Hi, we need a folding four-rotor airframe for crop spraying, 20 litre class, complete with motors, rotors and flight electronics. The buyer is a spraying contractor with its own crews. They fly all season and pay for every broken blade and lost hour themselves, so a crew must be able to change a blade or a whole arm at the field's edge with hand tools. We'd build about 400 a year, at no more than 2,400 dollars each without tank, battery and spray kit.

It carries 20 kg of liquid. The tank goes in from above and is 265 mm wide and 300 mm long; its pumps add 3 kg. Behind it stands the contractor's 14-cell pack: 51.8 V, 8 kg, 215 mm wide, 100 mm thick, lowered on a lug at each side and plugged in downward. Together they hang up to 310 N on the frame. Allow 6,800 W of continuous drive power and 274 N of full thrust at each rotor. Keep the bare airframe under 20 kg, so that two people can lift it. It takes off from a 3 m track, so no more than 2.75 m wide or long over the turning rotors. Two travel side by side in a truck bed, so 0.75 m by 2 m each when folded. One person folds it without tools, and it mustn't tip over half folded. Fully loaded, it has to stand a 3 g landing. Expect rain, pesticide mist, hosing down and 40 °C.

In house we have saws, a router, lathes, mills, welding and a printer. Our suppliers do castings, extrusions, laser and press work, bent tube, mouldings, rubber, composites, gears, coatings and circuit boards.

# The design

**What has to be lifted**

At the 20 kg limit for the airframe, take-off mass is 20 + 20 + 3 + 8 = 51 kg, or 500 N. Hover then needs 125 N from each rotor. Full thrust is 4 × 274 = 1,096 N, 2.2 times the weight, which leaves room for gusts and for pulling out of a descent.

The case that sizes the arms is full thrust at the rotor. The case for the legs is the 3 g landing: 1,500 N, or 375 N a leg.

**A frame that the tank can drop through**

Twenty litres on a 265 by 300 mm footprint stand about 250 mm high. Under a central plate, all that height would add to the legs, and the tank could not go in from above. I use two rails with an open bay between them instead.

The rails are 40 × 60 × 2 mm box section in 6061, 616 mm long, with 268 mm between them. Two extruded cross members join them, inside a front and a rear housing. The bay is 407 mm long between the housings' shoulders, 350 mm of it at full width ahead of the battery's guides. The battery slides down between these two guides, 220 mm apart over their ribs.

**Folding arms past each other**

Arms that fold downward lose at once: they are 0.7 m long, and the rails stand only 0.3 m above the ground. Arms that fold level along the rails would meet, because each is longer than the rail.

So the front arms climb 7.5° from the frame and the rear arms drop 7.5°. Folded, the two tubes on each side lie parallel, 52 mm apart in height, which leaves about 12 mm of air between 40 mm tubes. On a level frame, the front rotors would then fly about 175 mm above the rear ones. The whole frame therefore rises 7.5° toward the tail, and all four rotors come out at one height.

Arm length follows from this fold. A folded rear arm must carry its speed controller just past the front bracket, which puts the rotor 708 mm from its hinge pin. The front pair has to be folded first.

**Rotor, motor and current**

I take 36 inch (914 mm) two-blade rotors, driven directly. Thrust follows speed squared. With 274 N at 3,973 rpm and 11.3 N m, hover needs about 2,680 rpm and 5.2 N m. The motor is rated at 5.8 N m.

That is 5.15 × 281 = 1,450 W at the shaft, or about 1,600 W electrical at 90 % efficiency, inside the 1,700 W for each motor. A 30 inch rotor needs a fifth more power, about 1,900 W, and fails. A geared motor could be smaller, but adds a gearbox that the contractor would have to service.

At 100 rpm/V the motor gives 0.0955 N m/A, so peak torque takes 118 A. Two 6902 bearings sit in one bore, and a lip takes the 274 N of thrust against a static rating of about 2.2 kN.

**The arm root at full thrust**

The root sees 274 N × 0.708 m = 194 N m.
- **Tube:** carbon, 40 mm with a 2 mm wall. At the sleeve's mouth, 274 × 614 / 2,160 mm³ gives 78 MPa.
- **Pin:** 12 mm steel in two bronze bushes, 38 mm between centres. Each carries 194 / 0.038 = 5.1 kN, or 35 MPa on its projected area.
- **Bolts:** about the rail's face the moment is 163 N m. Over 36 mm that is 4.5 kN, shared by two M6 bolts that are tightened to 11 kN each.

That bolt tension would crush a 2 mm box section. Spacers carry it through the rail into the cross member, and their hollow ends line up all three pieces.

**A latch without play**

Because the hinge leans 7.5°, thrust tries to swing the arm: 274 × sin 7.5° × 0.565 m = 20 N m. Motor torque adds 11, which makes 31 N m. A plain locking pin needs clearance, and 0.1 mm at the latch becomes 1.5 mm at the rotor. A screwed collar can be left half tight.

I use an over-centre lever that pulls through disc springs. At 1.2 kN and 48.5 mm from the pin it holds 58 N m. An elastic keeper on the tube catches the lever's end as well.

**Processes for 400 a year**

The cost aim favours stock and profiles over special tools. Rails are sawn and drilled. Cross members, motor mounts and controller cases are cut from extrusions. Flat plates are cut by laser.

The hinge brackets, arm sleeves and latch levers are milled in 7075, which needs no pattern. The bracket is symmetrical about its mid-height, so one piece serves all four corners. Blades, clips and housings are moulded. Vacuum-formed housings would have cheaper tools, but could not form the screw wells and posts in one piece. The battery plug's support is printed, since a mould wouldn't pay for 400 such small blocks a year.

**Keeping water and current apart**

Both housings close on foam gaskets, with foam collars round the cross members and slit glands at the hinges. Each speed controller is potted in a finned case on the arm, in its rotor's downwash. Feed and signal leads run inside the tubes and rails. At the hinge they lie round a 22 mm roller, so that folding doesn't kink them.

**Legs for a half-folded machine**

Two bent loops of 22 × 1.5 mm tube slide into milled sockets. The skids touch the ground 300 mm ahead of the middle and 355 mm behind it. The rear legs lean further out because the front arms fold first, and I estimate that this moves the centre of gravity 275 mm back. Contact at 300 mm would leave 25 mm, which a slope of 4° uses up, as the centre of gravity is then about 350 mm above the ground. At 355 mm, 80 mm are left, enough for about 13°.

The longer reach costs strength. On landing, 375 N acts about 123 mm to the side of a rear socket's mouth. That is 46 N m, or 99 MPa in the tube, and twice that if only two legs touch, against a yield strength of 240 MPa.

**Assembly and field repair**

1. Bolt up the rails, cross members and brackets, then the sockets and leg loops.
2. Build each arm on the bench and pin it in, followed by its latch.
3. Fit boards and trays, then the covers, and last the rotors.

For a blade, two lock nuts, a strap and a plate come off. For an arm, open the latch, take out one screw and the pin, and draw the plugs out through the sleeve. Spare lead is coiled in the tube for this.

**Check against the brief**

- **Payload and thrust:** lift is met by calculation, 2.2 times the weight at the mass limit. At 3 g the 310 N give each rail 465 × 498 / 4 / 6,440 mm³ = 9 MPa, against 240. The sleeve and its glued joint have yet to be worked out at full thrust. A load test of the frame is still to be done.
- **Drive power:** to be tested. At an assumed 90 % efficiency, hover at the mass limit takes about 6,400 W, and 6,700 W in the thinner air at 40 °C, against 6,800 W. That margin is thin; with an airframe of 17.5 kg, hover at 40 °C takes about 6,200 W. Below 89 % at the mass limit, the motor or rotor has to change.
- **Tank and battery space:** met, 268 × 350 mm ahead of the guides, and 220 mm between them, against 215. The 100 mm battery, centred on them, leaves the tank 326 mm, against 300.
- **Mass:** the design figure is 16 kg. A sum by groups comes nearer 17.5 kg. Both are under 20 kg; to be weighed.
- **Size over the rotors:** met, about 2.45 by 2.26 m, against 2.75 m.
- **Folded size:** met, about 0.6 by 1.72 m with the blades laid outward along the arms, against 0.75 by 2 m.
- **Folding by one person:** no tools needed. Lever and clip forces are to be tested.
- **Tipping:** met by calculation, up to a slope of about 13° down toward the tail. With the front pair folded, the centre of gravity stays 80 mm ahead of the skids' rear contact. That rests on my estimate of 275 mm, so a tilt test is still to be done.
- **3 g landing:** met by calculation for the tube, with 99 MPa on four legs and 198 MPa on two, against 240; sockets and rivet nuts are to be drop tested with the loops.
- **Rain, mist and heat:** to be tested. The motors draw outside air through their windings, so they rely on varnish and sealed bearings. Winding and controller temperatures in hover at 40 °C have to be worked out first.
- **Field repair:** hand tools are enough; the time is to be tested.
- **Flying all season:** not shown; fatigue of arms and blades has to be calculated for the contractor's flying hours.
- **Cost:** not costed; it has to be priced against 2,400 dollars before release. Stock rails, extrusions, the common bracket and the printed support serve it.

Other points are still open. Blades pass about 8 mm above the controller case; their sag in a hard landing has to be worked out. Some leads under the controller board bend tighter than three diameters, and need more height there or a more flexible lead. With four rotors, a failed motor brings the machine down. The flight controller must therefore hold it inside a boundary, far enough from roads and houses that it can't fall on anyone there, and the crew must stand as far back while it flies. This boundary isn't in the design yet: its distance has to be worked out, and the contractor asked whether he can give up some sprayed area at the edges.

design.py (build123d, millimetres) builds the pieces and their assembly, and ends with product, the parts list, where each made piece names the folder of its shop programs. Its other words: bodies: what moves as one, the first standing still; joins: how the copies of a body hold; joints: a tree, each at 0 in the pose drawn; stops: copies that meet at the end of a range; followers: pushed along until they touch; cables: drawn only; order: each copy with the way it comes from, and how far; show: about six seconds of the product at work; bends: pressed aside as the other moves; limbs: a latch, tab or flap that bends as part of its piece; carries: the load of its use; yearly: how many are made in a year; spec: the ratings, loads, sizes and flows of such a product; drives: what moves each axis; tools: tool points with their payload; balances: it walks, flies, swims or balances. Part 1 of 3:

FILE: design.py
"""Folding four-rotor airframe for crop spraying, 20 litre class: twin rails, two housings, four latched arms with their power units."""
import functools
import math

from build123d import *


# Frame. Body coordinates: origin midway between the rails, nose toward -y, rails rising toward the tail.
BODY_Z, BODY_PITCH = 305, 7.5
RAIL_X, RAIL_W, RAIL_H, RAIL_WALL, RAIL_R, RAIL_END = 154, 40, 60, 2, 3, 308
RAIL_IN, RAIL_OUT, RAIL_TOP = RAIL_X - RAIL_W / 2, RAIL_X + RAIL_W / 2, RAIL_H / 2
CELL_HOLES_Y = (56, 80)  # M4, for the tank's load cells
CROSS_Y, CROSS_W, CROSS_H, CROSS_WALL = 269, 46, 48, 2
PORT_Y, PORT_Z, PORT_BOSS, PORT_THREAD = 17, 18, 6, 19  # the hinge bolts, at 11 kN each, take the arm's moment through spacers into these ports, past the rail's walls
CROSS_WINDOW_X, CROSS_WINDOW = 57, (72, 20)
STANDOFF_Y, STANDOFF_H, STANDOFF_RIB = 9, 12, (7, 4.5)  # a rib under the top wall takes each thread
STANDOFFS = [(side * x, y) for x, y in ((35, -STANDOFF_Y), (80, STANDOFF_Y)) for side in (-1, 1)]
TRAY_SCREWS = [(x, y) for x in (-45, 45) for y in (-7, 7)]
CABLE_Y, RAIL_CABLE_D, HARNESS_Y, HARNESS_D, ANTENNA_HOLE, ANTENNA_HOLE_D = 259, 22, 262, 24, (148, 232), 6
SPACER_D, DOWEL_D, DOWEL_L = 12, 8, 1.5  # each spacer ends in two hollow dowels, which line up bracket, rail and cross member
RIVET_NUTS, NUT_SHANK, NUT_FLOOR, NUT_HEAD = {3: (5, 12), 4: (6, 15), 5: (7, 17)}, 4, 1.5, 0.5  # closed nuts keep the rails dry; the thread starts behind the shank

# Arm hinge. Hinge coordinates: origin on the pin, x away from the rail, y toward the middle of the body.
PIVOT_X, PIVOT_Y, PIN_D = 205, 243, 12
ARM_SWEEP, ARM_RISE = 36, 7.5
FOLD = 90 + ARM_SWEEP
FOOT_X, BASE_X, BASE_Y = RAIL_OUT - PIVOT_X, -21, (-57, 19)
CHEEK_IN, CHEEK_OUT, CHEEK_POCKET, PIN_SEAT, PIN_SEAT_D = 26, 34, 2.5, 2, 19
CHEEK = [(FOOT_X, BASE_Y[1]), (BASE_X, BASE_Y[1]), (6, 13.5, 14), (57, -19, 4), (52, -34, 6), (20, -43, 10), (BASE_X, -33, 4.5), (BASE_X, -42), (FOOT_X, -42)]
CHEEK_POCKETS = [[(13, 5, 2.5), (53, -20.5, 2.5), (51, -28, 2.5), (13, -9.5, 2.5)], [(-19, -13, 2.5), (12, -13, 2.5), (46, -31, 2.5), (20, -39, 6), (-19, -29, 2.5)]]
HINGE_BOLTS = [(PIVOT_Y - CROSS_Y + y, z) for y in (-PORT_Y, PORT_Y) for z in (-PORT_Z, PORT_Z)]
BOLT_SEAT, GLAND_D, LEAD_D, SIGNAL_D, LEAD_Z = 4, 18, 4.5, 3, 5
STOP_D, STOP_L, STOP_HEAD, STOPS = 6, 8, 4, [(-26, -18), (-26, 18)]  # the heads of two hexagon screws, drawn tight, are the open stop
STOP_X = BASE_X + STOP_HEAD
BUSH_D, BUSH_FLANGE = 15, 20
ROLLER_D = 22  # the leads of a folded arm lie round a roller on the pin, at three diameters' radius

# Arm sleeve and latch. Arm coordinates: the hinge's, turned to lie along the open arm.
TUBE_D, TUBE_WALL, TUBE_X, TUBE_Y = 40, 2, 45, -13
TUBE_FROM, MOTOR_AT, TUBE_PAST = -15, 669, 28  # along the tube
SLEEVE_Z, EAR_IN, SLEEVE_SIDE, SLEEVE_FLAT_TO, BOSS_R = 25, 13, -37, 67, 14
SLEEVE_STEPS, LOCATE_AT = [(47.8, 35), (45.8, 55)], 25
SLEEVE_BORE, CABLE_BORE, CABLE_BORE_FROM, GAP_FLOOR, GAP_END = TUBE_D + 0.2, 30, TUBE_FROM - 12, SLEEVE_SIDE + 6, 22  # bond line for the 40 mm tube
LINK_X, LINK_Y, LINK_L, LINK_D, CLEVIS_R, CLEVIS_Z = 19, -48.5, 33, 6, 7, (3.6, 10)
CAM_R, CAM_THROW, CAM_PAST, CAM_PAD, LEVER_Z, LEVER_L = 8, 4, 0.4, 1.5, 13, 96
LEVER_HEAD, LEVER_FORK, FORK_Z = 22, 25, 6.6
LEVER_TAIL = (18, 10)  # turned out past the keeper, 12 clear of the tube, for a finger
TRUNNION_D, TRUNNION_FLAT, LINK_BOLT = 12, 4.5, 55
# The link slides in the trunnion and pulls on it through disc springs. Its lock nut is set with the lever shut: 0.1 takes up the pins' play and 0.8 gives 1.2 kN,
# or 58 N m about the hinge against 31 in flight
DISC_D, DISC_T, DISC_PAIRS, STACK_FREE, STACK_SQUEEZE = 12.5, 0.7, 4, 6.8, 0.9
STACK_L = STACK_FREE - STACK_SQUEEZE
CAM_PINCH = 0.04  # what cam, pad and lug give under that pull
SEAT_X, LUG_W, LUG_TIP, LUG_Z, SLOT_Z = LINK_X + LINK_L - CAM_THROW - CAM_R - CAM_PAD + CAM_PINCH, 9, LINK_Y - 4.5, LEVER_Z, 3.3
LEVER_OPEN, LINK_OPEN, REAR_LINK_OPEN = (92, 120), 30, 85
KEEPER_AT, KEEPER_W, KEEPER_R, LEVER_TIP = 100, 8, 22, (5, 12)

# Clips for the folded arms, and battery guides.
CLIP_Y, CLIP_W, CLIP_FOOT = 120, 18, 30
CLIP_THROAT, JAW_T, JAW_ROOT, JAW_SLIT, JAW_OPEN = 36, (3, 3.5), 27, 3, 4.8  # the jaws let the tube go at about 50 N, or 18 N m; an arm's weight gives 14
CLIP_SEAT = (PIVOT_X - TUBE_Y - RAIL_OUT, (PIVOT_Y + CLIP_Y - TUBE_X) * math.tan(math.radians(ARM_RISE)) - RAIL_TOP)
CLIP_SCREWS_Z, CLIP_FOOT_SCREW, CLIP_PLATE = (7, -7), 25, 4
GUIDE_Y, GUIDE_SIZE, GUIDE_SCREWS, GUIDE_SCREW_Z = 181, (52, 50, 16), (-17, 17), 8
GUIDE_WAY, GUIDE_RIB, GUIDE_LEDGE = 14, (3, 8), -40  # the battery's lug slides between two ribs and stands on a ledge
TONGUE_W, TONGUE_Y, TONGUE_SLIT, BARB_Y, BARB_H = 9, (-38, -3), 1.5, -10, 2.2  # each barb holds the lug down with about 50 N

# Landing gear.
LEG_D, LEG_WALL, LEG_BEND, LEG_SPLAY, LEG_RAKE = 22, 1.5, 50, 14.5, 16.5
# Both ends of a loop are parallel, and slide into sockets that are already on the rail. Below their knees the legs spread, the rear ones far enough back that the machine stands with the front pair of arms folded
LEG_KNEE, LEG_LEANS = 78, (-57, 38)
SOCKET_Y, SOCKET_FLANGE, SOCKET_BODY, LEG_TOP = (-249, 249), (RAIL_W, 66, 5), 41, (-6, 9)
SOCKET_SCREWS = [(x, y) for x in (-12, 12) for y in (-27, 27)]
SOCKET_BOSS, LEG_FROM, SOCKET_FROM, LEG_BOLT_AT, SOCKET_TO = 29, 13, 20, 34, 48  # along the leg
SKID_SLEEVE_D, SKID_SLEEVE_L, SKID_SLEEVE_TURN = 30, (125, 230), 37

# Housings, in body coordinates.
WALL, BULKHEAD, DRAFT, GASKET_T, GASKET_FREE, GASKET_W = 2.5, 2.2, 1.5, 2, 3, 3.5
COLLAR_T, COLLAR_GAP, COLLAR_TOP = 6, (2.2, 3.1), 28.2  # seals round the cross members
FRONT_HALF, FRONT_BACK, FRONT_HORN, FRONT_FACE, FRONT_TOP = 180.5, -207, -195, -381, 50
HUMP_TOP, HUMP_FACE, NOSE_FACE, POD_TOP = 71, -389, -404, 13
FRONT_FLOOR, FRONT_SLOPE, FRONT_STEP, FRONT_TAB = -44, 52, -313, (149, -189)
FRONT_POSTS, FRONT_POST_TOP = [(-125, -355), (125, -355), (-100, -235), (100, -235)], 26
BREATHER, BREATHER_Z = (-168, -356), 40
REAR_HORN, REAR_FACE, REAR_TOP, HORN_TOP, RECESS = 212, 240, 88, 77, (58, 265, 58)
REAR_BACK, REAR_CORNER = 338, (112, 304)
REAR_FLOOR, CHANNEL_HALF = -40, 58
ANTENNA_AT, ANTENNA_STEPS = (148, 256), [(40, 85), (30, 99)]
REAR_POSTS, REAR_WELL = [(-85, 323), (85, 323)], (154, 295)
PLUG_Y, PLUG_BODY, PLUG_SLOT, PLUG_BLADES, PLUG_PITCH, PLUG_HOLE = 251.5, (60, 16), (50, 8), 10, 5, 2.8
PLUG_WINDOW, PLUG_LEAD_IN, PLUG_FLANGE = (53, 11), 1, 2.5  # the cover's window clears the shroud's lead-in
PLUG_EARS = [(x, y + CROSS_Y - PLUG_Y) for x, y in STANDOFFS[:2]]
PUMP_SOCKET, SENSOR_SOCKET, PANEL_THREAD = (0, 308, -CROSS_H / 2 - WALL), (0, -238, FRONT_FLOOR), (16, 8)  # for the spray kit, in the trays' floors
PANEL_SEAL, PANEL_GAP = (20, 16, 1), 0.8  # each socket's sealing washer, squeezed by a fifth
POWER_BOARD, POWER_BOARD_Y, BUS_BAR, BUS_BAR_Y = (190, 70, 2), 280, (136, 10, 2), 291
ARM_SOCKETS_X, ARM_SOCKET_Y = (35, -35, 78, -78), 307
QS8, QS8_H, QS8_DEPTH, QS8_PINS, QS8_HOLE = [(-13.5, -6.5, 1), (13.5, -6.5, 5), (13.5, 6.5, 5), (-13.5, 6.5, 1)], 16, 12, 13, 5
QS8_SHROUD, QS8_GRIP = 1, 0.02  # the plug is a push fit in its socket
HUB_BOARD, HUB_BOARD_Y, BOARD_Z, BOARD_HOLE = (170, 62, 1.6), -280, CROSS_H / 2 + STANDOFF_H, 3.2
SIGNAL_SOCKETS_X, SUPPLY_SOCKET_X, RECEIVER_SOCKET_X, PILOT_SOCKET_X = (72, 52), 32, 19, 0
PILOT_Y, PILOT_PLATE, DAMPER_Z, DAMPER_H, DAMPER_THREADS = -352, (104, 56, 1.5), -35, 8, (6, 4)
DAMPERS, RECEIVER_AT = [(x, y) for x in (-45, 45) for y in (-21, 21)], (88, -335)

# Power unit. Unit coordinates: origin on the tube's axis under the motor, x outward along the tube.
MOUNT_R, MOUNT_X, MOUNT_CUT, SADDLE_FROM, CUT_TOP = 23, (-165, 44), (-105, -62), -158, 4
RIB_Y, RIB_TOP, DECK_Z, DECK_T, DECK_HALF, DECK_X, DECK_FROM = (15.5, 21), 34, 26, 5, 32, 26, -53
PINCH_X, PINCH_SCREWS, PINCH_Z, PINCH_HALF, PINCH_BOTTOM, SLIT = (-32, 26), (-22, -3, 16), -28, 7, -36, 2
PINCH_ROOT = -math.sqrt(MOUNT_R ** 2 - PINCH_HALF ** 2)
RIB_MID, RIB_THREAD, MOUNT_LOCATE_X, LEAD_WINDOW = sum(RIB_Y) / 2, 8, -10, (-111, 28, 18)
MOUNT_BORE, MOTOR_PILOT, CASE_PLAY = TUBE_D + 0.1, (32, 2), 0.1  # these fits are machined
MOTOR_SCREWS, MOTOR_THREAD = [(x, y) for x in (-18, 18) for y in (-27.5, 27.5)], 8.5
MOTOR_D, MOTOR_TOP, BASE_D, BASE_TOP, YOKE_Z = 104, 65, 98, 29, (32, 58)
STATOR_D, STATOR_BORE, STATOR_Z, SLOTS, POLES = 96, 72, (34.5, 54.5), 36, 40
YOKE_BORE, POST_D, POST_TOP, BELL_BOSS, BELL_UNDER, BELL_PLATE = 100.6, 35, 55, 38, 56, 3
FAN_WAYS, FAN_WAY, FAN_FROM, VANE_Z = 12, 10, 28, 59  # the lands between the ways under the bell's plate are a fan, which draws air through base and stator
SHAFT_D, SHAFT_HEAD, BEARING_D, BEARING_W, BEARINGS_Z = 15, 19, 28, 7, (31, 46.5)  # 6902-2RS C3
WAVE_H = 1.5  # a wave washer preloads the outer rings, which slide in and are bonded with retaining compound for 180 C
CIRCLIP_D, CIRCLIP_T, CIRCLIP_GROOVE = 29.4, 1.2, 1.3  # DIN 472 for a 28 mm bore
HUB_SCREW_R, HUB_SCREW_SEAT, HUB_BORE, HUB_PILOT, BOLT_HEAD_D, BOLT_HEAD_SEAT = 13, 9.5, 12, 2.5, 14.5, 2.2
BLADE_X, HUB_R, HUB_T, HUB_BLOCK, ROOT_R, ROOT_T, SHIM_T, BLADE_PIN = 35, 16, 6, 15.5, 16, 7, 1, 8
BLADE_BUSH = 14  # moulded into the root, which pulls 4 kN at full speed
CLAMP_T, CLAMP_WAIST, STRAP_T, STRAP_W = 4, 12, 3, 14
ROOT_Z = MOTOR_TOP + HUB_T + SHIM_T + ROOT_T / 2
CLAMP_Z = ROOT_Z + ROOT_T / 2 + SHIM_T
HUB_H = CLAMP_Z - MOTOR_TOP - 0.5
# Blade: distance from its bolt, leading edge, trailing edge, pitch angle, thickness. It is solid: stiff enough in torsion for 1.3 times its top speed, warm and damp.
BLADE_ROWS = [(6, 12.5, -12.5, 1, 5.8), (17, 16, -15.5, 1, 5.8), (30, 20.5, -20.5, 5, 5.8), (45, 25, -26, 13, 5.8), (65, 29.5, -31.5, 19, 6), (90, 33, -36, 21, 6),
              (115, 34, -39, 21, 6), (145, 32, -37, 20, 6), (175, 28, -32, 19, 6), (215, 24, -26.5, 17, 5.7), (265, 20.5, -22, 14, 5.1),
              (315, 18, -19, 12, 4.2), (365, 15, -17, 11, 3.2), (395, 12.5, -15, 10, 2.5), (422, 8.5, -12, 9, 2)]
BLADE_CAMBER, BLADE_EDGE, BLADE_FOLD = 0.03, 0.9, 100
BLADE_NECK = (17, 65)  # here its full section, at 26 MPa in loaded hover and 44 at full thrust, runs into the aerofoil
CASE_X, CASE_HALF, CASE_Z, CASE_TOP_HALF, CASE_SHOULDER, CASE_ROOF = (-165, -83), 24, (22, 50), 17, 45, 41.6
FIN_SLOT, FIN_ROOT, FIN_SLOTS = 3, 43.5, [-87.5] + [-121.5 - 5 * k for k in range(9)]
CASE_SCREWS_X, CASE_SCREW_Z, CAP_DEPTH, CAP_SCREW_Z, CAP_WINDOW = (-98, -145), 28, 10, 29, (15, 9, 41)
HOOD_X, HOOD_DECK, HOOD_SCREW_X = (CASE_X[1], DECK_FROM), 45, -69.5
ESC_BOARD, ESC_BOARD_X, ESC_Z, ESC_SCREW_Y, ESC_PARTS_H = (98, 41.8, 1.6), -123, 37, 18, 2.5
FET_X, FET_H, PHASE_PITCH, THERMAL_PAD = -95.5, 2.3, 10.8, (25, 30)
CAN_D, CANS = 10, [(-165.8 + 11 * k, y) for k in range(5) for y in (-7.2, 7.2)]  # the DC link's capacitors hang between the mount's ribs
FEED_X, FEED_Y, SIGNAL_Y, LAMP_Y, THIN_LEADS = -114, 5.5, -12.5, 12.5, (-104, 3)  # where the leads leave the board, and where the thin ones pass the bush
# Plugs in the tube: start, diameter, length. Feed and signal come out through the sleeve while the arm is off its pin, the lamp's at the tip
PLUGS_X = 130 - MOTOR_AT
FEED_PLUG, SIGNAL_PLUG, LAMP_PLUG = ((PLUGS_X, 7.5, -4), 12, 42), ((PLUGS_X, 0, -12), 8, 28), ((8, 0, 0), 7, 22)
COIL_R, COIL_PITCH, COIL_SPREAD, COIL_RUN = 13, 50, 40, 40  # spare lead lies in loose coils on the tube's wall
FOLD_TURNS, REACH_TURNS, LAMP_TURNS = 0.75, 4.5, 0.75  # for the fold, for the plugs' way out of the sleeve, and for the lamp's out of the tip
PHASE_PLUG, PHASE_PLUG_AT = (22, 27, 8), (-73, 0, 23.5)
LENS_SPIGOT, LENS_FLANGE, LENS_TOP, LENS_SCREW_X, LAMP_BOARD = 10, 3, 14, 38, (35, 1.6)

CORNERS = ("front right", "front left", "rear right", "rear left")
HANDS, SPINS = (1, -1, 1, -1), (-1, 1, 1, -1)
ROTOR_ANGLES, BLADE_ANGLES = (94, 87, 90, 88), ((-4, 0), (-6, -4.5), (-6, -8), (3, 10))
PITCHES = {3: 0.5, 4: 0.7, 5: 0.8, 6: 1, 8: 1.25, 16: 1.5}
UP, DOWN = (0, 0, 1), (0, 0, -1)
ON_FLOOR = (Align.CENTER, Align.CENTER, Align.MIN)
UNDER = (Align.CENTER, Align.CENTER, Align.MAX)


def turned(x, y, angle):
    a = math.radians(angle)
    return x * math.cos(a) - y * math.sin(a), x * math.sin(a) + y * math.cos(a)


def outline(points, inset=0):
    """A face through corners (x, y) or (x, y, radius), drawn in by inset."""
    corners = [Vector(p[0], p[1]) for p in points]
    if sum(a.cross(b).Z for a, b in zip(corners, corners[1:] + corners[:1])) < 0:
        corners, points = corners[::-1], points[::-1]
    inward = [Vector(0, 0, 1).cross(b - a).normalized() for a, b in zip(corners, corners[1:] + corners[:1])]
    corners = [c + (n + m) * (inset / (1 + n.dot(m))) for c, n, m in zip(corners, inward[-1:] + inward, inward)]
    face = Face(Wire.make_polygon(corners))
    for corner, p in zip(corners, points):
        if len(p) > 2:
            face = face.fillet_2d(p[2], [face.vertices().sort_by_distance(corner)[0]])
    return face


def both(half):
    """The corners of a symmetric outline, from those on its +x side."""
    return [*half, *((-p[0], *p[1:]) for p in reversed(half) if p[0])]


def box(x, y):
    return [(x[0], y[0]), (x[1], y[0]), (x[1], y[1]), (x[0], y[1])]


def block(x, y, z):
    return Solid.make_box(x[1] - x[0], y[1] - y[0], z[1] - z[0], Plane((x[0], y[0], z[0])))


def drafted(face, z0, z1, angle=DRAFT):
    """The face, laid at z0 and extruded to z1 with walls that lean in."""
    way = math.copysign(1, z1 - z0)
    solid = Solid.extrude(Pos(0, 0, z0) * face, (0, 0, z1 - z0))
    return solid.draft([f for f in solid.faces() if f.bounding_box().size.Z > 0.01], Plane((0, 0, z0), z_dir=(0, 0, way)), angle)


def cone(x, y, z0, z1, d, angle=1):
    """A boss or core pin, d across at z0, narrowing toward z1."""
    return Solid.make_cone(d / 2, d / 2 - abs(z1 - z0) * math.tan(math.radians(angle)), abs(z1 - z0), Plane((x, y, z0), z_dir=(0, 0, z1 - z0)))


def across(points, inset=0, reach=500):
    """An outline in x and z, run through along y."""
    return Solid.extrude(Plane.XZ.offset(-reach) * outline(points, inset), (0, -2 * reach, 0))


def along(points, inset=0, reach=500):
    """An outline in y and z, run through along x."""
    return Solid.extrude(Plane.YZ.offset(-reach) * outline(points, inset), (2 * reach, 0, 0))


def softened(shape, radius, rim):
    """Rounds every edge but those of the rim at that height."""
    solid = shape.solid()
    return solid.fillet(radius, [e for e in solid.edges() if abs(e.center().Z - rim) > 0.01])


def drill(points, way, d, depth):
    add([Solid.make_cylinder(d / 2, depth, Plane(p, z_dir=way)) for p in points], mode=Mode.SUBTRACT)


def tap(points, way, d, depth):
    """Blind threads, each drilled three pitches deeper."""
    drill(points, way, d, depth)
    drill(points, way, d - PITCHES[d], depth + 3 * PITCHES[d])


def lead_in(points, way, d, size=0.5):
    add([Solid.make_cone(d / 2 + size, d / 2 - 0.2, size + 0.2, Plane(p, z_dir=way)) for p in points], mode=Mode.SUBTRACT)


def spun(profile):
    """A body of revolution about z, from corners (radius, z)."""
    return Solid.revolve(Plane.XZ * outline(profile), 360, Axis.Z)


def ring(outer, bore, z0, z1, edge=0.3):
    r, s = outer / 2, bore / 2
    return [(s, z0), (r - edge, z0), (r, z0 + edge), (r, z1 - edge), (r - edge, z1), (s, z1)]


# ---------------------------------------------------------------- frame

def rail_holes(side):
    """For each face of the box section, the way into it and its holes: (use, diameter, mouths)."""
    out, top, ends = side * RAIL_W / 2, RAIL_TOP, (-1, 1)
    bolts = [(end * CROSS_Y + y, z) for end in ends for y in (-PORT_Y, PORT_Y) for z in (-PORT_Z, PORT_Z)]
    foot = out - side * CLIP_FOOT_SCREW
    return {
        (-side, 0, 0): [("crush spacers", SPACER_D + 0.2, [(out, y, z) for y, z in bolts]), ("cable ways", RAIL_CABLE_D, [(out, end * CABLE_Y, 0) for end in ends]),
                        ("rivet nuts of the arm clips", RIVET_NUTS[4][0], [(out, end * CLIP_Y, z) for end in ends for z in CLIP_SCREWS_Z])],
        (side, 0, 0): [("dowels of the spacers", DOWEL_D, [(-out, y, z) for y, z in bolts]), ("grommets of the harness", HARNESS_D, [(-out, end * HARNESS_Y, 0) for end in ends]),
                       ("rivet nuts of the battery guide", RIVET_NUTS[4][0], [(-out, GUIDE_Y + y, GUIDE_SCREW_Z) for y in GUIDE_SCREWS])],
        DOWN: [("antenna lead", ANTENNA_HOLE_D, [(side * (ANTENNA_HOLE[0] - RAIL_X), ANTENNA_HOLE[1], top)]), ("rivet nuts of rear clip and load cell", RIVET_NUTS[4][0], [(foot, CLIP_Y, top), *((0, y, top) for y in CELL_HOLES_Y)]),
               ("rivet nuts of the covers", RIVET_NUTS[3][0], [(side * (x - RAIL_X), y, top) for x, y in (FRONT_TAB, REAR_WELL)])],
        UP: [("rivet nuts of the legs", RIVET_NUTS[5][0], [(x, middle + y, -top) for middle in SOCKET_Y for x, y in SOCKET_SCREWS]),
             ("rivet nut of the front clip", RIVET_NUTS[4][0], [(foot, -CLIP_Y, -top)])],
    }


def make_rail(side):
    """Origin in the middle of the box section; side 1 has its outer face toward +x."""
    with BuildPart() as rail:
        with BuildSketch(Plane.XZ):
            RectangleRounded(RAIL_W, RAIL_H, RAIL_R)
            RectangleRounded(RAIL_W - 2 * RAIL_WALL, RAIL_H - 2 * RAIL_WALL, RAIL_R - RAIL_WALL, mode=Mode.SUBTRACT)
        extrude(amount=RAIL_END, both=True)
        for way, holes in rail_holes(side).items():
            for use, d, mouths in holes:
                drill(mouths, way, d, RAIL_WALL + 1)
                if "rivet nut" in use:
                    lead_in(mouths, way, d, NUT_HEAD)
    return rail.part


def make_right_rail():
    return make_rail(1)


def make_left_rail():
    return make_rail(-1)


def cross_section():
    ports = [(y, z) for y in (-PORT_Y, PORT_Y) for z in (-PORT_Z, PORT_Z)]
    with BuildSketch() as room:
        Rectangle(CROSS_W - 2 * CROSS_WALL, CROSS_H - 2 * CROSS_WALL)
        with Locations(ports):
            Circle(PORT_BOSS, mode=Mode.SUBTRACT)
        for side in (-1, 1):
            add(outline(box((side * (STANDOFF_Y - STANDOFF_RIB[0] / 2), side * PORT_Y), (CROSS_H / 2 - STANDOFF_RIB[1], CROSS_H / 2))), mode=Mode.SUBTRACT)
        fillet(room.vertices(), 1)
    with BuildSketch() as section:
        RectangleRounded(CROSS_W, CROSS_H, PORT_BOSS)
        add(room.sketch, mode=Mode.SUBTRACT)
        with Locations(ports):
            Circle((6 - PITCHES[6]) / 2, mode=Mode.SUBTRACT)
    return section.sketch


def make_cross_member():
    """An extrusion with four screw ports; its cable windows look toward +y, into the housing."""
    with BuildPart() as member:
        extrude(Plane.YZ * cross_section(), amount=RAIL_IN, both=True)
        for end in (-1, 1):
            ports = [(end * RAIL_IN, y, z) for y in (-PORT_Y, PORT_Y) for z in (-PORT_Z, PORT_Z)]
            drill(ports, (-end, 0, 0), 6, PORT_THREAD)
            drill(ports, (-end, 0, 0), DOWEL_D, DOWEL_L + 0.2)
        with BuildSketch(Plane.XZ.offset(-CROSS_W / 2)):
            with Locations((-CROSS_WINDOW_X, 0), (CROSS_WINDOW_X, 0)):
                SlotOverall(*CROSS_WINDOW)
        extrude(amount=CROSS_WALL + 0.5, mode=Mode.SUBTRACT)
        drill([(x, y, CROSS_H / 2) for x, y in STANDOFFS], DOWN, 3, STANDOFF_RIB[1] + 1)
        drill([(x, y, -CROSS_H / 2) for x, y in TRAY_SCREWS], UP, RIVET_NUTS[4][0], CROSS_WALL + 5)
        lead_in([(x, y, -CROSS_H / 2) for x, y in TRAY_SCREWS], UP, RIVET_NUTS[4][0], NUT_HEAD)
    return member.part


def crush_spacer_profile():
    bore, dowel, r, length = 3.2, DOWEL_D / 2 - 0.04, SPACER_D / 2, RAIL_W - RAIL_WALL
    low, high = -DOWEL_L, RAIL_W + DOWEL_L
    return [(bore, low), (dowel - 0.3, low), (dowel, low + 0.3), (dowel, 0), (r, 0), (r, length), (dowel, length), (dowel, high - 0.3), (dowel - 0.3, high), (bore, high)]


def make_crush_spacer():
    with BuildPart() as spacer:
        add(spun(crush_spacer_profile()))
    return spacer.part


def make_arm_clip(holes=True):
    """Origin on the rail's outer edge. Slits free two springy jaws from the seat, which is waisted, so that the sloping tube lies in it from either side."""
    x, y = CLIP_SEAT
    seat, throat, tip = TUBE_D / 2 + 0.3, CLIP_THROAT / 2, x + 12
    root, end, lip, plate = seat + JAW_T[0], seat + JAW_T[1], x + math.sqrt(seat ** 2 - throat ** 2), -RAIL_TOP + CLIP_SCREWS_Z[1] - 7
    about_seat = lambda half: [*((p[0], y - p[1], *p[2:]) for p in half), *((p[0], y + p[1], *p[2:]) for p in reversed(half))]
    shape = [(-CLIP_FOOT, 0), (0, 0), (0, plate), (CLIP_PLATE, plate, 1.5), (CLIP_PLATE, y - root, 2), *about_seat([(JAW_ROOT - 4, root, 4), (tip, end, 1.5)]), (-19, CLIP_PLATE, 2), (-CLIP_FOOT, CLIP_PLATE)]
    pocket = [(-14, CLIP_PLATE + 0.2, 0.8), (3, CLIP_PLATE + 0.2, 4), (3, y - root + 4, 1.5), *about_seat([(JAW_ROOT - 4.5, root - 4, 1), (JAW_ROOT - 2, 13, 1.5), (20.2, 6, 8)])]
    mouth = about_seat([(x, throat), (lip, throat), (tip + 1, seat + 1)])
    with BuildPart() as clip:
        for way in (-1, 1):
            add(drafted(outline(shape), 0, way * CLIP_W / 2, 0.6))
            add(drafted(outline(box((-CLIP_FOOT, 0), (0, CLIP_PLATE))), 0, way * 13, 0.6))
        for way in (-1, 1):
            add(drafted(outline(pocket), way * CLIP_W / 2, way * 1.5, 1), mode=Mode.SUBTRACT)
            add(cone(x, y, 0, way * CLIP_W, 2 * seat, -ARM_RISE), mode=Mode.SUBTRACT)
            add(drafted(outline(mouth), 0, way * CLIP_W, -ARM_RISE), mode=Mode.SUBTRACT)
            for side in (-1, 1):
                slit = [(x, seat + 0.1), (JAW_ROOT, seat + 0.1, 0.9), (JAW_ROOT, seat - JAW_SLIT, 0.9), (x - 13, seat - JAW_SLIT, 1), (x - 13, 10), (x, 10)]
                add(drafted(outline([(p[0], y + side * p[1], *p[2:]) for p in slit]), 0, way * CLIP_W, -0.6), mode=Mode.SUBTRACT)
        if holes:
            drill([(CLIP_PLATE, z - RAIL_TOP, 0) for z in CLIP_SCREWS_Z], (-1, 0, 0), 4.5, CLIP_PLATE)
            drill([(-CLIP_FOOT_SCREW, CLIP_PLATE, 0)], (0, -1, 0), 4.5, CLIP_PLATE)
    return clip.part


def guide_skin():
    length, height, depth = GUIDE_SIZE
    plan = [(*p, 4) for p in box((-length / 2, length / 2), (3 - height, 3))]
    with BuildPart() as skin:
        add(drafted(outline(plan), 0, depth, 1))
        fillet(skin.edges().group_by(Axis.Z)[-1], 1.5)
        inner, outer = GUIDE_WAY / 2, GUIDE_WAY / 2 + GUIDE_RIB[0]
        add(drafted(outline(both([(inner, GUIDE_LEDGE), (inner, -8), (inner + 1, -3), (outer, -3), (outer, GUIDE_LEDGE - GUIDE_RIB[0], 2)])), depth, depth + GUIDE_RIB[1], 1))
        add(along([(BARB_Y - 1.5, depth), (BARB_Y, depth + BARB_H), (BARB_Y + 1, depth + BARB_H), (TONGUE_Y[1], depth)], reach=TONGUE_W / 2))
        for x in GUIDE_SCREWS:
            add(cone(x, GUIDE_SCREW_Z - RAIL_TOP, depth, WALL, 9.5), mode=Mode.SUBTRACT)
    return skin.part


def make_battery_guide():
    """Origin on the rail's inner edge; the ledge carries the battery, and a springy tongue snaps over its lug."""
    length, height, depth = GUIDE_SIZE
    with BuildPart() as guide:
        add(drafted(outline([(*p, 1.5) for p in box((-length / 2, length / 2), (3 - height, 3))], WALL), 0, depth - WALL, 1))
        for x in GUIDE_SCREWS:
            add(cone(x, GUIDE_SCREW_Z - RAIL_TOP, depth, 0, 14), mode=Mode.SUBTRACT)
        room = guide.part
        add(guide_skin(), mode=Mode.REPLACE)
        add(room, mode=Mode.SUBTRACT)
        add(drafted(outline(box((4 - length / 2, length / 2 - 4), (0.5, 3))), 0, -10, 1))
        half, (root, tip) = TONGUE_W / 2, TONGUE_Y
        slit = both([(half, tip), (half, root), (half + TONGUE_SLIT, root), (half + TONGUE_SLIT, tip + TONGUE_SLIT)])
        extrude(Pos(0, 0, depth) * outline(slit), amount=WALL, dir=DOWN, mode=Mode.SUBTRACT)
        drill([(x, GUIDE_SCREW_Z - RAIL_TOP, 0) for x in GUIDE_SCREWS], UP, 4.5, WALL)
    return guide.part


# ---------------------------------------------------------------- hinge and latch

def tube_frame(hand):
    return Pos(TUBE_X, TUBE_Y, 0) * Rot(0, -ARM_RISE * hand, 0)


def make_hinge_bracket():
    link = turned(LINK_X, LINK_Y, -ARM_SWEEP)
    nose, inner = link[0] + CLEVIS_R, link[1] + CLEVIS_R
    clevis = outline([(BASE_X - 1, BASE_Y[0]), (nose, BASE_Y[0], CLEVIS_R), (nose, inner), (BASE_X - 1, inner)])
    with BuildPart() as bracket:
        add(block((FOOT_X, BASE_X), BASE_Y, (-CHEEK_OUT, CHEEK_OUT)))
        for way in (-1, 1):
            extrude(Pos(0, 0, way * CHEEK_IN) * outline(CHEEK), amount=CHEEK_OUT - CHEEK_IN, dir=(0, 0, way))
            extrude(Pos(0, 0, way * CLEVIS_Z[0]) * clevis, amount=CLEVIS_Z[1] - CLEVIS_Z[0], dir=(0, 0, way))
            for pocket in CHEEK_POCKETS:
                extrude(Pos(0, 0, way * CHEEK_OUT) * outline(pocket), amount=CHEEK_POCKET, dir=(0, 0, -way), mode=Mode.SUBTRACT)
            drill([(0, 0, way * CHEEK_OUT)], (0, 0, -way), PIN_SEAT_D, PIN_SEAT)
            lead_in([(0, 0, way * (CHEEK_OUT - PIN_SEAT))], (0, 0, -way), PIN_D)
        drill([(0, 0, CHEEK_OUT)], DOWN, PIN_D, 2 * CHEEK_OUT)
        drill([(*link, CLEVIS_Z[1])], DOWN, LINK_D, 2 * CLEVIS_Z[1])
        drill([(BASE_X, y, z) for y, z in HINGE_BOLTS], (-1, 0, 0), 6.6, BASE_X - FOOT_X)
        drill([(BASE_X, y, z) for y, z in HINGE_BOLTS], (-1, 0, 0), 11, BASE_X - FOOT_X - BOLT_SEAT)
        drill([(FOOT_X, y, z) for y, z in HINGE_BOLTS], (1, 0, 0), DOWEL_D, DOWEL_L + 0.2)
        drill([(BASE_X, PIVOT_Y - CABLE_Y, 0)], (-1, 0, 0), GLAND_D, BASE_X - FOOT_X)
        drill([(BASE_X, y, z) for y, z in STOPS], (-1, 0, 0), STOP_D, BASE_X - FOOT_X)
    return bracket.part


def make_sleeve(hand):
    """The arm's root: two bushed ears, a heel that meets the stop screws, the cam's seat, and the socket for the tube."""
    sweep, tube = math.radians(ARM_SWEEP), tube_frame(1)
    heel = ((STOP_X - SLEEVE_SIDE * math.sin(sweep)) / math.cos(sweep), SLEEVE_SIDE)
    heel_top = (heel[0] - 18 * math.sin(sweep), heel[1] + 18 * math.cos(sweep))
    plan = [(-BOSS_R - 4, BOSS_R + 1, BOSS_R), (TUBE_X + 5, TUBE_Y + SLEEVE_STEPS[0][0] / 2 + 1), (TUBE_X + 5, SLEEVE_SIDE), heel, heel_top]
    back = SEAT_X - LUG_W
    lug = [(back - 6, SLEEVE_SIDE + 1), (back - 6, SLEEVE_SIDE), (back, SLEEVE_SIDE, 4.5), (back, LUG_TIP, 3), (SEAT_X, LUG_TIP, 0.5), (SEAT_X, SLEEVE_SIDE, 4.5), (SEAT_X + 6, SLEEVE_SIDE), (SEAT_X + 6, SLEEVE_SIDE + 1)]
    axis = Plane(tube).x_dir
    at = lambda s: (tube * Pos(s, 0, 0)).position
    with BuildPart() as sleeve:
        extrude(outline(plan), amount=SLEEVE_Z, both=True)
        extrude(outline(lug), amount=LUG_Z, both=True)
        split(bisect_by=Plane(at(0), z_dir=axis), keep=Keep.BOTTOM)
        for d, length in SLEEVE_STEPS:
            add(Solid.make_cylinder(d / 2, length + 1, Plane(at(-1), z_dir=axis)))
        add(block((0, SLEEVE_FLAT_TO), (-50, 50), (SLEEVE_Z, 50)), mode=Mode.SUBTRACT)
        add(block((back - 1, SEAT_X + 1), (LUG_TIP - 1, LINK_Y + LINK_D / 2), (-SLOT_Z, SLOT_Z)), mode=Mode.SUBTRACT)
        way = [(-30, -EAR_IN), (GAP_END, -EAR_IN, 6.5), (GAP_END, EAR_IN, 6.5), (-30, EAR_IN)]
        extrude(Plane.XZ.offset(-GAP_FLOOR) * outline(way), amount=60, dir=(0, 1, 0), mode=Mode.SUBTRACT)
        end = SLEEVE_STEPS[-1][1]
        drill([at(end)], -axis, SLEEVE_BORE, end - TUBE_FROM)
        drill([at(end)], -axis, CABLE_BORE, end - CABLE_BORE_FROM)
        lead_in([at(end)], -axis, SLEEVE_BORE)
        drill([(0, 0, SLEEVE_Z)], DOWN, BUSH_D, 2 * SLEEVE_Z)
        for way in (-1, 1):
            lead_in([(0, 0, way * SLEEVE_Z)], (0, 0, -way), BUSH_D)
        drill([at(LOCATE_AT)], (0, 1, 0), 4, TUBE_D)
    return sleeve.part if hand > 0 else mirror(sleeve.part, Plane.XY)


def make_right_sleeve():
    return make_sleeve(1)


def make_left_sleeve():
    return make_sleeve(-1)


def bush_profile():
    r, s, length, flange = BUSH_D / 2 + 0.025, PIN_D / 2 + 0.02, SLEEVE_Z - EAR_IN, CHEEK_IN - SLEEVE_Z - 0.05
    return [(s, -length), (r - 0.4, -length), (r, 0.8 - length), (r, 0), (BUSH_FLANGE / 2, 0), (BUSH_FLANGE / 2, flange), (s, flange)]


def make_hinge_bush():
    with BuildPart() as bush:
        add(spun(bush_profile()))
    return bush.part


PIN_L, END_THREAD = 2 * (CHEEK_OUT - PIN_SEAT) - 0.2, 13


def hinge_pin_profile():
    r = PIN_D / 2 - 0.015
    return [(0, -2.5), (8.5, -2.5), (9, -2), (9, 0), (r, 0), (r, PIN_L - 1), (r - 0.6, PIN_L), (0, PIN_L)]


def make_hinge_pin():
    with BuildPart() as pin:
        add(spun(hinge_pin_profile()))
        tap([(0, 0, PIN_L)], DOWN, 6, END_THREAD)
    return pin.part


def make_lever(hand):
    """Origin on the trunnion; the fork clears the link's springs and nut. The cam's centre lies past the line of the link, so that the pull holds the lever shut."""
    inner = TUBE_Y - KEEPER_R - LINK_Y
    outer, neck = inner - LEVER_TIP[0], LEVER_L - 12
    cx, cy = -CAM_THROW, -CAM_PAST
    rise = lambda x: (x + LINK_X + LINK_L - TUBE_X) * math.tan(math.radians(ARM_RISE))
    half, end, lift = LEVER_TIP[1] / 2, LEVER_L + LEVER_TAIL[0], inner - LEVER_TAIL[1]
    side = [(-15, -LEVER_Z), (LEVER_HEAD, -LEVER_Z, 30), (neck, rise(neck) - half), (end, rise(end) - half, 2), (end, rise(end) + half, 2),
            (neck, rise(neck) + half), (LEVER_HEAD, LEVER_Z), (-15, LEVER_Z)]
    with BuildPart() as lever:
        with BuildSketch():
            with BuildLine():
                ThreePointArc((cx, cy + CAM_R), (cx - CAM_R, cy), (cx, cy - CAM_R))
                Line((cx, cy - CAM_R), (4, cy - CAM_R))
                ThreePointArc((4, cy - CAM_R), (10, -7.8), (16, -6))
                ThreePointArc((16, -6), (50, 4), (neck, outer))
                Line((neck, outer), (LEVER_L, outer))
                TangentArc((LEVER_L, outer), (end + 1, lift - 5), tangent=(1, 0))
                Line((end + 1, lift - 5), (end + 1, lift - 1))
                TangentArc((LEVER_L, inner), (end + 1, lift - 1), tangent=(1, 0))
                Line((LEVER_L, inner), (neck, inner))
                ThreePointArc((neck, inner), (40, 10.6), (6, cy + CAM_R))
                Line((6, cy + CAM_R), (cx, cy + CAM_R))
            make_face()
        extrude(amount=30, both=True)
        add(across(side, reach=30), mode=Mode.INTERSECT)
        add(across([(-20, -FORK_Z), (LEVER_FORK, -FORK_Z, 4.5), (LEVER_FORK, FORK_Z, 4.5), (-20, FORK_Z)], reach=30), mode=Mode.SUBTRACT)
        drill([(0, 0, LEVER_Z + 1)], DOWN, TRUNNION_D, 2 * LEVER_Z + 2)
    return lever.part if hand > 0 else mirror(lever.part, Plane.XY)


def make_right_lever():
    return make_lever(1)


def make_left_lever():
    return make_lever(-1)


def trunnion_profile():
    return ring(TRUNNION_D - 0.05, 0, -LEVER_Z, LEVER_Z, 0.5)


def make_trunnion():
    """The lever's pivot, greased; the disc springs bear on its flat."""
    with BuildPart() as trunnion:
        add(spun(trunnion_profile()))
        add(block((TRUNNION_FLAT, TRUNNION_D), (-TRUNNION_D, TRUNNION_D), (-FORK_Z, FORK_Z)), mode=Mode.SUBTRACT)
        drill([(-TRUNNION_D, 0, 0)], (1, 0, 0), LINK_D + 0.2, 2 * TRUNNION_D)
    return trunnion.part


def make_cam_pad():
    """The bronze face of the sleeve's lug, on which the cam slides. Origin on the link's axis, x toward the sleeve."""
    tip, root = LUG_TIP - LINK_Y, SLEEVE_SIDE - 4.5 - LINK_Y
    with BuildPart() as pad:
        with BuildSketch():
            add(outline([(*p, 1) for p in box((tip, root), (-LUG_Z, LUG_Z))]))
            add(outline([(*p, 1) for p in box((tip - 2, LINK_D / 2 + 0.1), (-SLOT_Z, SLOT_Z))]), mode=Mode.SUBTRACT)
        extrude(amount=CAM_PAD)
    return pad.part


def make_lever_keeper():
    """The second catch: an elastic ring on the tube, whose two barbed lips close over the lever's tip."""
    half, grip = LEVER_TIP[1] / 2 + 0.1, KEEPER_R + LEVER_TIP[0] + 0.1
    lip = [(19.8, half), (grip, half), (grip + 0.5, half - 0.9), (grip + 1.2, half - 0.9), (grip + 3, half + 1), (grip + 3, half + 2.6), (19.2, half + 2.6)]
    with BuildPart() as keeper:
        for way in (-1, 1):
            add(cone(0, 0, 0, way * KEEPER_W / 2, 2 * KEEPER_R, 0.5))
            for side in (-1, 1):
                add(drafted(outline([(x, side * y) for x, y in lip]), 0, way * KEEPER_W / 2, 0.5))
        for way in (-1, 1):
            add(cone(0, 0, 0, way * KEEPER_W, 0.975 * TUBE_D, -0.5), mode=Mode.SUBTRACT)
    return keeper.part


# ---------------------------------------------------------------- landing gear

def leg_frame():
    """In the socket: z runs down the leg, x is square to the plane of the loop."""
    splay, rake = math.radians(LEG_SPLAY), math.radians(LEG_RAKE)
    return Plane((*LEG_TOP, 0), x_dir=(math.cos(splay), 0, math.sin(splay)), z_dir=(math.sin(splay) * math.cos(rake), -math.sin(rake), -math.cos(splay) * math.cos(rake)))


def make_socket(hand):
    leg, (width, length, thick) = leg_frame(), SOCKET_FLANGE
    with BuildPart() as socket:
        with BuildSketch():
            RectangleRounded(width, SOCKET_BODY, 6)
        extrude(amount=-40)
        split(bisect_by=leg.offset(SOCKET_FROM), keep=Keep.BOTTOM)
        with BuildSketch():
            RectangleRounded(width, length, 6)
        extrude(amount=-thick)
        with BuildSketch(leg.offset(SOCKET_FROM)):
            RectangleRounded(SOCKET_BOSS, SOCKET_BOSS, 10)
        extrude(amount=SOCKET_TO - SOCKET_FROM)
        drill([leg.offset(SOCKET_TO).origin], -leg.z_dir, LEG_D + 0.2, SOCKET_TO - LEG_FROM)
        lead_in([leg.offset(SOCKET_TO).origin], -leg.z_dir, LEG_D + 0.2)
        drill([leg.from_local_coords((SOCKET_BOSS / 2, 0, LEG_BOLT_AT))], -leg.x_dir, 4.5, SOCKET_BOSS)
        drill([(x, y, 0) for x, y in SOCKET_SCREWS], DOWN, 5.5, thick)
    return socket.part if hand > 0 else mirror(socket.part, Plane.XZ)


def make_right_socket():
    return make_socket(1)


def make_left_socket():
    return make_socket(-1)


def leg_corners():
    """The loop's centre line in its own plane, x along the rail and y up: end, knee and foot of each leg. The skid lies level under the sloping rail."""
    pitch, splay = math.radians(BODY_PITCH), math.radians(LEG_SPLAY)
    drop = ((BODY_Z - SKID_SLEEVE_D / 2) / math.cos(pitch) - RAIL_TOP) / math.cos(splay)
    slope, bore, legs = math.tan(pitch) / math.cos(splay), Vector(*turned(0, -1, -LEG_RAKE)), []
    for socket, lean in zip(SOCKET_Y, LEG_LEANS):
        end, knee = (Vector(socket + LEG_TOP[1], 0) + bore * s for s in (LEG_FROM, LEG_KNEE))
        way = Vector(*turned(0, -1, lean))
        legs.append([end, knee, knee - way * ((drop + knee.Y + slope * knee.X) / (way.Y + slope * way.X))])
    return legs[0] + legs[1][::-1]


def make_leg_loop():
    corners = leg_corners()
    with BuildPart() as loop:
        with BuildLine() as path:
            FilletPolyline(*corners, radius=LEG_BEND)
        with BuildSketch(Plane(corners[0], z_dir=corners[1] - corners[0])):
            Circle(LEG_D / 2)
            Circle(LEG_D / 2 - LEG_WALL, mode=Mode.SUBTRACT)
        sweep(path=path.line)
        ends = ((corners[0], corners[1]), (corners[-1], corners[-2]))
        drill([a + (b - a).normalized() * (LEG_BOLT_AT - LEG_FROM) + (0, 0, LEG_D) for a, b in ends], DOWN, 4.5, 2 * LEG_D)
    return loop.part


def skid_sleeve_places():
    a, b, c, d = leg_corners()[1:-1]
    places = []
    for top, corner, far in ((a, b, c), (d, c, b)):
        down, skid = (corner - top).normalized(), (far - corner).normalized()
        start = corner + skid * LEG_BEND * math.tan(math.radians(down.get_angle(skid) / 2))
        places.append(Plane(start, x_dir=skid, z_dir=down.cross(skid)).location)
    return places


def make_skid_sleeve(length):
    """Foam tube, as it lies pushed a little way into the bend."""
    with BuildPart() as sleeve:
        with BuildSketch(Plane.YZ) as section:
            Circle(SKID_SLEEVE_D / 2)
            Circle(0.96 * LEG_D / 2, mode=Mode.SUBTRACT)
        extrude(amount=length)
        revolve(section.sketch, Axis((0, LEG_BEND, 0), DOWN), SKID_SLEEVE_TURN)
    return sleeve.part


# ---------------------------------------------------------------- housings

FRONT_RIM, REAR_RIM, TUB_RIM = GASKET_T - RAIL_TOP, RAIL_TOP, RAIL_TOP - GASKET_T
BAY_HALF = RAIL_IN - 1.5
NOSE = [(47, NOSE_FACE), (54, HUMP_FACE)]
POD = [(54, NOSE_FACE + 2), (79, NOSE_FACE + 2), (94, FRONT_FACE)]
FRONT_CORNER = [(FRONT_HALF - 12, FRONT_FACE), (FRONT_HALF, FRONT_FACE + 12)]
FRONT_TRAY_PLAN = both([(POD[1][0], NOSE_FACE + 1), POD[2], *FRONT_CORNER, (FRONT_HALF, FRONT_STEP), (BAY_HALF, FRONT_STEP), (BAY_HALF, FRONT_BACK)])
REAR_TRAY_PLAN = both([(BAY_HALF, REAR_FACE), (BAY_HALF, REAR_CORNER[1]), (REAR_CORNER[0], REAR_BACK)])
REAR_PLAN = both([(113, REAR_FACE), (120, REAR_HORN), (RAIL_OUT - 0.5, REAR_HORN), (RAIL_OUT - 0.5, REAR_CORNER[1]), (BAY_HALF, REAR_CORNER[1]), (REAR_CORNER[0], REAR_BACK)])


def collar_outline(swell, top):
    """Round the cross member in y and z, widening toward the gasket."""
    low, high = (swell * gap for gap in COLLAR_GAP)
    return both([(CROSS_W / 2 + high, top), (CROSS_W / 2 + low, -CROSS_H / 2 - low, PORT_BOSS + low)])


def collar_notches(end):
    """Where the cross member at that end passes the housing's sides; each notch squeezes its collar by a third."""
    notch = along([(end * CROSS_Y + y, end * z, *radius) for y, z, *radius in collar_outline(1, TUB_RIM + 1)], reach=COLLAR_T)
    return [Pos(side * BAY_HALF, 0, 0) * notch for side in (-1, 1)]

def bulkheads(plan, rim, top):
    """Inner walls that carry the sealing line past the rails."""
    return [drafted(outline([(side * x, y) for x, y in plan]), rim, top, -0.5) for side in (-1, 1)]


@functools.cache
def front_body(inset=0):
    """The front cover's outside, or with the wall as inset its room: shoulders, raised middle, nose and two lamp pods."""
    rim, deep = FRONT_RIM, FRONT_FACE + 30
    edge = lambda shape: shape.solid() if inset else softened(shape, 2.5, rim)
    upright = lambda plan, top: drafted(outline(plan, inset), rim, top)
    shoulders = both([(115, FRONT_BACK), (121, FRONT_HORN), (FRONT_HALF, FRONT_HORN), *FRONT_CORNER[::-1]])
    eaves = both([(FRONT_HALF + 10, rim - 10), (FRONT_HALF + 10, FRONT_TOP - 16), (FRONT_HALF - 14, FRONT_TOP)])
    ridge = both([(100, rim - 10), (100, FRONT_TOP - 14), (64, HUMP_TOP + 7)])
    crown = Solid.make_cylinder(800 - inset, 500, Plane((0, 0, HUMP_TOP + 2.5 - 800), z_dir=(0, -1, 0)))
    with BuildPart() as body:
        add(edge(upright(shoulders, FRONT_TOP + 5) & across(eaves, inset)))
        add(edge(upright(both([(90, FRONT_BACK - 0.5), (90, FRONT_FACE + 3), (68, HUMP_FACE)]), 90) & across(ridge, inset) & crown))
        add(edge(upright(both([NOSE[0], NOSE[1], (NOSE[1][0], deep)]), 90) & (Pos(0, 0, -0.5) * crown)))
        for side in (-1, 1):
            pod = [(side * x, y) for x, y in [(30, POD[0][1]), *POD[1:], (POD[2][0], deep), (30, deep)]]
            add(edge(upright(pod, POD_TOP - inset)))
    return body.part


def front_cover_skin():
    with BuildPart() as skin:
        add(front_body())
        for side in (-1, 1):
            x, y = side * FRONT_TAB[0], FRONT_TAB[1]
            add(drafted(outline([(x - 7, FRONT_HORN - 4), (x + 7, FRONT_HORN - 4), (x + 7, y + 6, 4), (x - 7, y + 6, 4)]), FRONT_RIM, RAIL_TOP + WALL, 0.6))
        drill([(side * FRONT_TAB[0], FRONT_TAB[1], RAIL_TOP) for side in (-1, 1)], UP, 3.4, WALL)
    return skin.part


def make_front_cover():
    with BuildPart() as room:
        add(front_body(WALL))
        inner, step, back = BAY_HALF - BULKHEAD, FRONT_STEP - BULKHEAD, FRONT_BACK - BULKHEAD
        plan = [(110, FRONT_BACK), (BAY_HALF, FRONT_BACK), (BAY_HALF, FRONT_STEP), (FRONT_HALF, FRONT_STEP), (FRONT_HALF, step), (inner, step), (inner, back), (110, back)]
        add(bulkheads(plan, FRONT_RIM, HUMP_TOP), mode=Mode.SUBTRACT)
        add(cone(*BREATHER, FRONT_TOP, BREATHER_Z, 8.6), mode=Mode.SUBTRACT)
        for x, y in FRONT_POSTS:
            add(cone(x, y, FRONT_TOP, FRONT_POST_TOP, 8.8), mode=Mode.SUBTRACT)
            add(cone(x, y, FRONT_POST_TOP, FRONT_TOP - WALL, 4, 0.5))
    with BuildPart() as cover:
        add(front_cover_skin())
        add(room.part, mode=Mode.SUBTRACT)
        for side in (-1, 1):
            rail = box((side * (RAIL_IN - 1.5), side * (RAIL_OUT + 1.5)), (FRONT_HORN - 20, FRONT_HORN + 20))
            hinge = box((side * (RAIL_OUT - 2), side * (FRONT_HALF + 5)), (BASE_Y[0] - PIVOT_Y - 1.8, BASE_Y[1] - PIVOT_Y + 1.8))
            add([drafted(outline(rail), FRONT_RIM, RAIL_TOP, 1), drafted(outline(hinge), FRONT_RIM, CHEEK_OUT + 0.5, 1)], mode=Mode.SUBTRACT)
        add(collar_notches(-1), mode=Mode.SUBTRACT)
        add(cone(*BREATHER, BREATHER_Z, FRONT_TOP + 1, 4), mode=Mode.SUBTRACT)  # the barometer breathes through a membrane under it
    return cover.part


FRONT_WELLS = [(x, y, FRONT_POST_TOP, 6.8) for x, y in FRONT_POSTS] + [(x, y - CROSS_Y, -CROSS_H / 2, 8.6) for x, y in TRAY_SCREWS]


def front_wells():
    return [cone(x, y, top - WALL, FRONT_FLOOR - 1, d, -0.75) for x, y, top, d in FRONT_WELLS]


def front_tray_skin():
    """A shallow pan, rolled under the cover; its wells take screws from below."""
    with BuildPart() as skin:
        add(drafted(outline(FRONT_TRAY_PLAN), FRONT_RIM - GASKET_T, FRONT_FLOOR, FRONT_SLOPE))
        for x, y, top, d in FRONT_WELLS:
            add(cone(x, y, top, FRONT_FLOOR + 1, d + 4, -0.75))
            drill([(x, y, top)], DOWN, 3.4 if top > 0 else 4.5, WALL)
        add(front_wells(), mode=Mode.SUBTRACT)
    return skin.part


def make_front_tray():
    with BuildPart() as room:
        add(drafted(outline(FRONT_TRAY_PLAN, WALL / math.cos(math.radians(FRONT_SLOPE))), FRONT_RIM - GASKET_T, FRONT_FLOOR + WALL, FRONT_SLOPE))
        add([cone(x, y, top, FRONT_FLOOR + 1, d + 4, -0.75) for x, y, top, d in FRONT_WELLS], mode=Mode.SUBTRACT)
        add([cone(x, y + PILOT_Y, FRONT_FLOOR + 1, DAMPER_Z, 8.4) for x, y in DAMPERS], mode=Mode.SUBTRACT)
        add([cone(x, y + PILOT_Y, DAMPER_Z, FRONT_FLOOR + WALL, 4, 0.5) for x, y in DAMPERS])
    with BuildPart() as pan:
        add(front_tray_skin())
        add(room.part, mode=Mode.SUBTRACT)
        drill([SENSOR_SOCKET], UP, PANEL_THREAD[0] + 0.2, WALL)
    return pan.part


@functools.cache
def rear_body(inset=0):
    """The rear cover's outside, or with the wall as inset its room: two horns with antenna bosses, a bridge, and the recess for the battery's plug."""
    half, back, floor = RECESS
    roof = both([(RAIL_OUT + 8, 0), (RAIL_OUT + 8, HORN_TOP - 16), (RAIL_OUT - 8, HORN_TOP), (127, HORN_TOP), (103, REAR_TOP), (65, REAR_TOP), (55, REAR_TOP - 7)])
    flank = [(REAR_HORN - 10, 0), (REAR_BACK + 10, 0), (REAR_BACK + 10, 46), (277, REAR_TOP + 1), (REAR_HORN - 10, REAR_TOP + 1)]
    with BuildPart() as body:
        add(drafted(outline(REAR_PLAN, inset), REAR_RIM, REAR_TOP + 5))
        add(across(roof, inset), mode=Mode.INTERSECT)
        add(along(flank, inset), mode=Mode.INTERSECT)
        add(drafted(outline(box((-half, half), (REAR_FACE - 20, back)), -inset), floor - inset, REAR_TOP + 5, -5), mode=Mode.SUBTRACT)
        if not inset:
            fillet([e for e in body.edges() if e.center().Z > REAR_RIM + 0.01], 2)
        for side in (-1, 1):
            for d, top in ANTENNA_STEPS:
                boss = cone(side * ANTENNA_AT[0], ANTENNA_AT[1], HORN_TOP - 6, top - inset, d + 1 - 2 * inset, 2)
                add(boss if inset else boss.fillet(2.5, boss.edges().group_by(Axis.Z)[-1]))
            (x, y), r = REAR_WELL, 4 + inset
            niche = outline([(*p, r - 0.5) for p in box((side * x - r, side * x + r), (y - r, REAR_BACK))])  # for the screw, open to the rear
            add(drafted(niche, REAR_RIM + (0 if inset else WALL), REAR_TOP, -1), mode=Mode.SUBTRACT)
    return body.part


def make_rear_cover():
    with BuildPart() as room:
        add(rear_body(WALL))
        inner, face = BAY_HALF - BULKHEAD, REAR_FACE + BULKHEAD
        plan = [(108, REAR_FACE), (BAY_HALF, REAR_FACE), (BAY_HALF, REAR_CORNER[1]), (inner, REAR_CORNER[1]), (inner, face), (108, face)]
        add(bulkheads(plan, REAR_RIM, REAR_TOP), mode=Mode.SUBTRACT)
        for x, y in REAR_POSTS:
            add(cone(x, y, REAR_RIM, REAR_TOP, 8, -1), mode=Mode.SUBTRACT)
            add(cone(x, y, REAR_RIM, 56, 4, 0.5))
    with BuildPart() as cover:
        add(rear_body())
        add(room.part, mode=Mode.SUBTRACT)
        drill([(side * REAR_WELL[0], REAR_WELL[1], REAR_RIM) for side in (-1, 1)], UP, 3.4, WALL)
        with BuildSketch(Plane((0, PLUG_Y, RECESS[2]))):
            RectangleRounded(*PLUG_WINDOW, 3)
        extrude(amount=-WALL, mode=Mode.SUBTRACT)
    return cover.part


def rear_wells(inset=0):
    return [cone(x, y, REAR_RIM - (0 if inset else WALL), REAR_FLOOR - 1, 6.8 + 1.6 * inset, -0.75) for x, y in REAR_POSTS]


def rear_tray_body(inset=0):
    """A deep tub between the rails, with a raised channel that is screwed under the cross member."""
    roof = -CROSS_H / 2 - WALL
    channel = both([(CHANNEL_HALF + 5, REAR_FLOOR - 10), (CHANNEL_HALF - 2, roof)])
    with BuildPart() as body:
        add(drafted(outline(REAR_TRAY_PLAN, inset), TUB_RIM, REAR_FLOOR + inset, 1))
        add(across(channel, -inset), mode=Mode.SUBTRACT)
        if not inset:
            fillet([e for e in body.edges() if e.center().Z < TUB_RIM - 0.01], 1.5)
        add(rear_wells(inset), mode=Mode.SUBTRACT)
    return body.part


def make_rear_tray():
    with BuildPart() as tub:
        add(rear_tray_body())
        add(rear_tray_body(WALL), mode=Mode.SUBTRACT)
        add(collar_notches(1), mode=Mode.SUBTRACT)
        for x, y in REAR_POSTS:
            add(cone(x, y, TUB_RIM, REAR_RIM, 10.8))
            drill([(x, y, REAR_RIM)], DOWN, 3.4, WALL)
        drill([(x, y + CROSS_Y, -CROSS_H / 2) for x, y in TRAY_SCREWS], DOWN, 4.5, WALL)
        drill([PUMP_SOCKET], UP, PANEL_THREAD[0] + 0.2, WALL)
    return tub.part


def gasket(plan):
    with BuildPart() as seal:
        with BuildSketch():
            add(outline(plan))
            add(outline(plan, GASKET_W), mode=Mode.SUBTRACT)
        extrude(amount=GASKET_FREE)
    return seal.part


def make_front_gasket():
    return gasket(FRONT_TRAY_PLAN)


def make_rear_gasket():
    return gasket(REAR_TRAY_PLAN)


def make_plug_gasket():
    with BuildPart() as seal:
        with BuildSketch():
            RectangleRounded(*PLUG_BODY, 2)
            RectangleRounded(*PLUG_WINDOW, 3, mode=Mode.SUBTRACT)
        extrude(amount=GASKET_FREE)
    return seal.part


def make_plug_rest():
    """Stands on the cross member round two standoffs, and backs the power board on both sides of the battery plug's pins."""
    ear, back = PLUG_EARS[1]
    with BuildPart() as rest:
        with BuildSketch():
            add(outline([(*p, 3) for p in box((-ear - 6, ear + 6), (POWER_BOARD_Y - POWER_BOARD[1] / 2 - PLUG_Y, back + 6))]))
            RectangleRounded(PLUG_BLADES * PLUG_PITCH + 2, 6, 2, mode=Mode.SUBTRACT)
            with Locations(PLUG_EARS):
                Circle(3.4, mode=Mode.SUBTRACT)
        extrude(amount=STANDOFF_H)
    return rest.part


def make_collar():
    """Stuck on the rail and stretched a little by the cross member; its straight side closes the sealing line against the gasket."""
    with BuildPart() as collar:
        with BuildSketch():
            add(outline(collar_outline(GASKET_FREE / GASKET_T, COLLAR_TOP)))
            add(outline([(*p, PORT_BOSS - 0.3) for p in box((0.3 - CROSS_W / 2, CROSS_W / 2 - 0.3), (0.3 - CROSS_H / 2, CROSS_H / 2 - 1))]), mode=Mode.SUBTRACT)
        extrude(amount=COLLAR_T)
    return collar.part
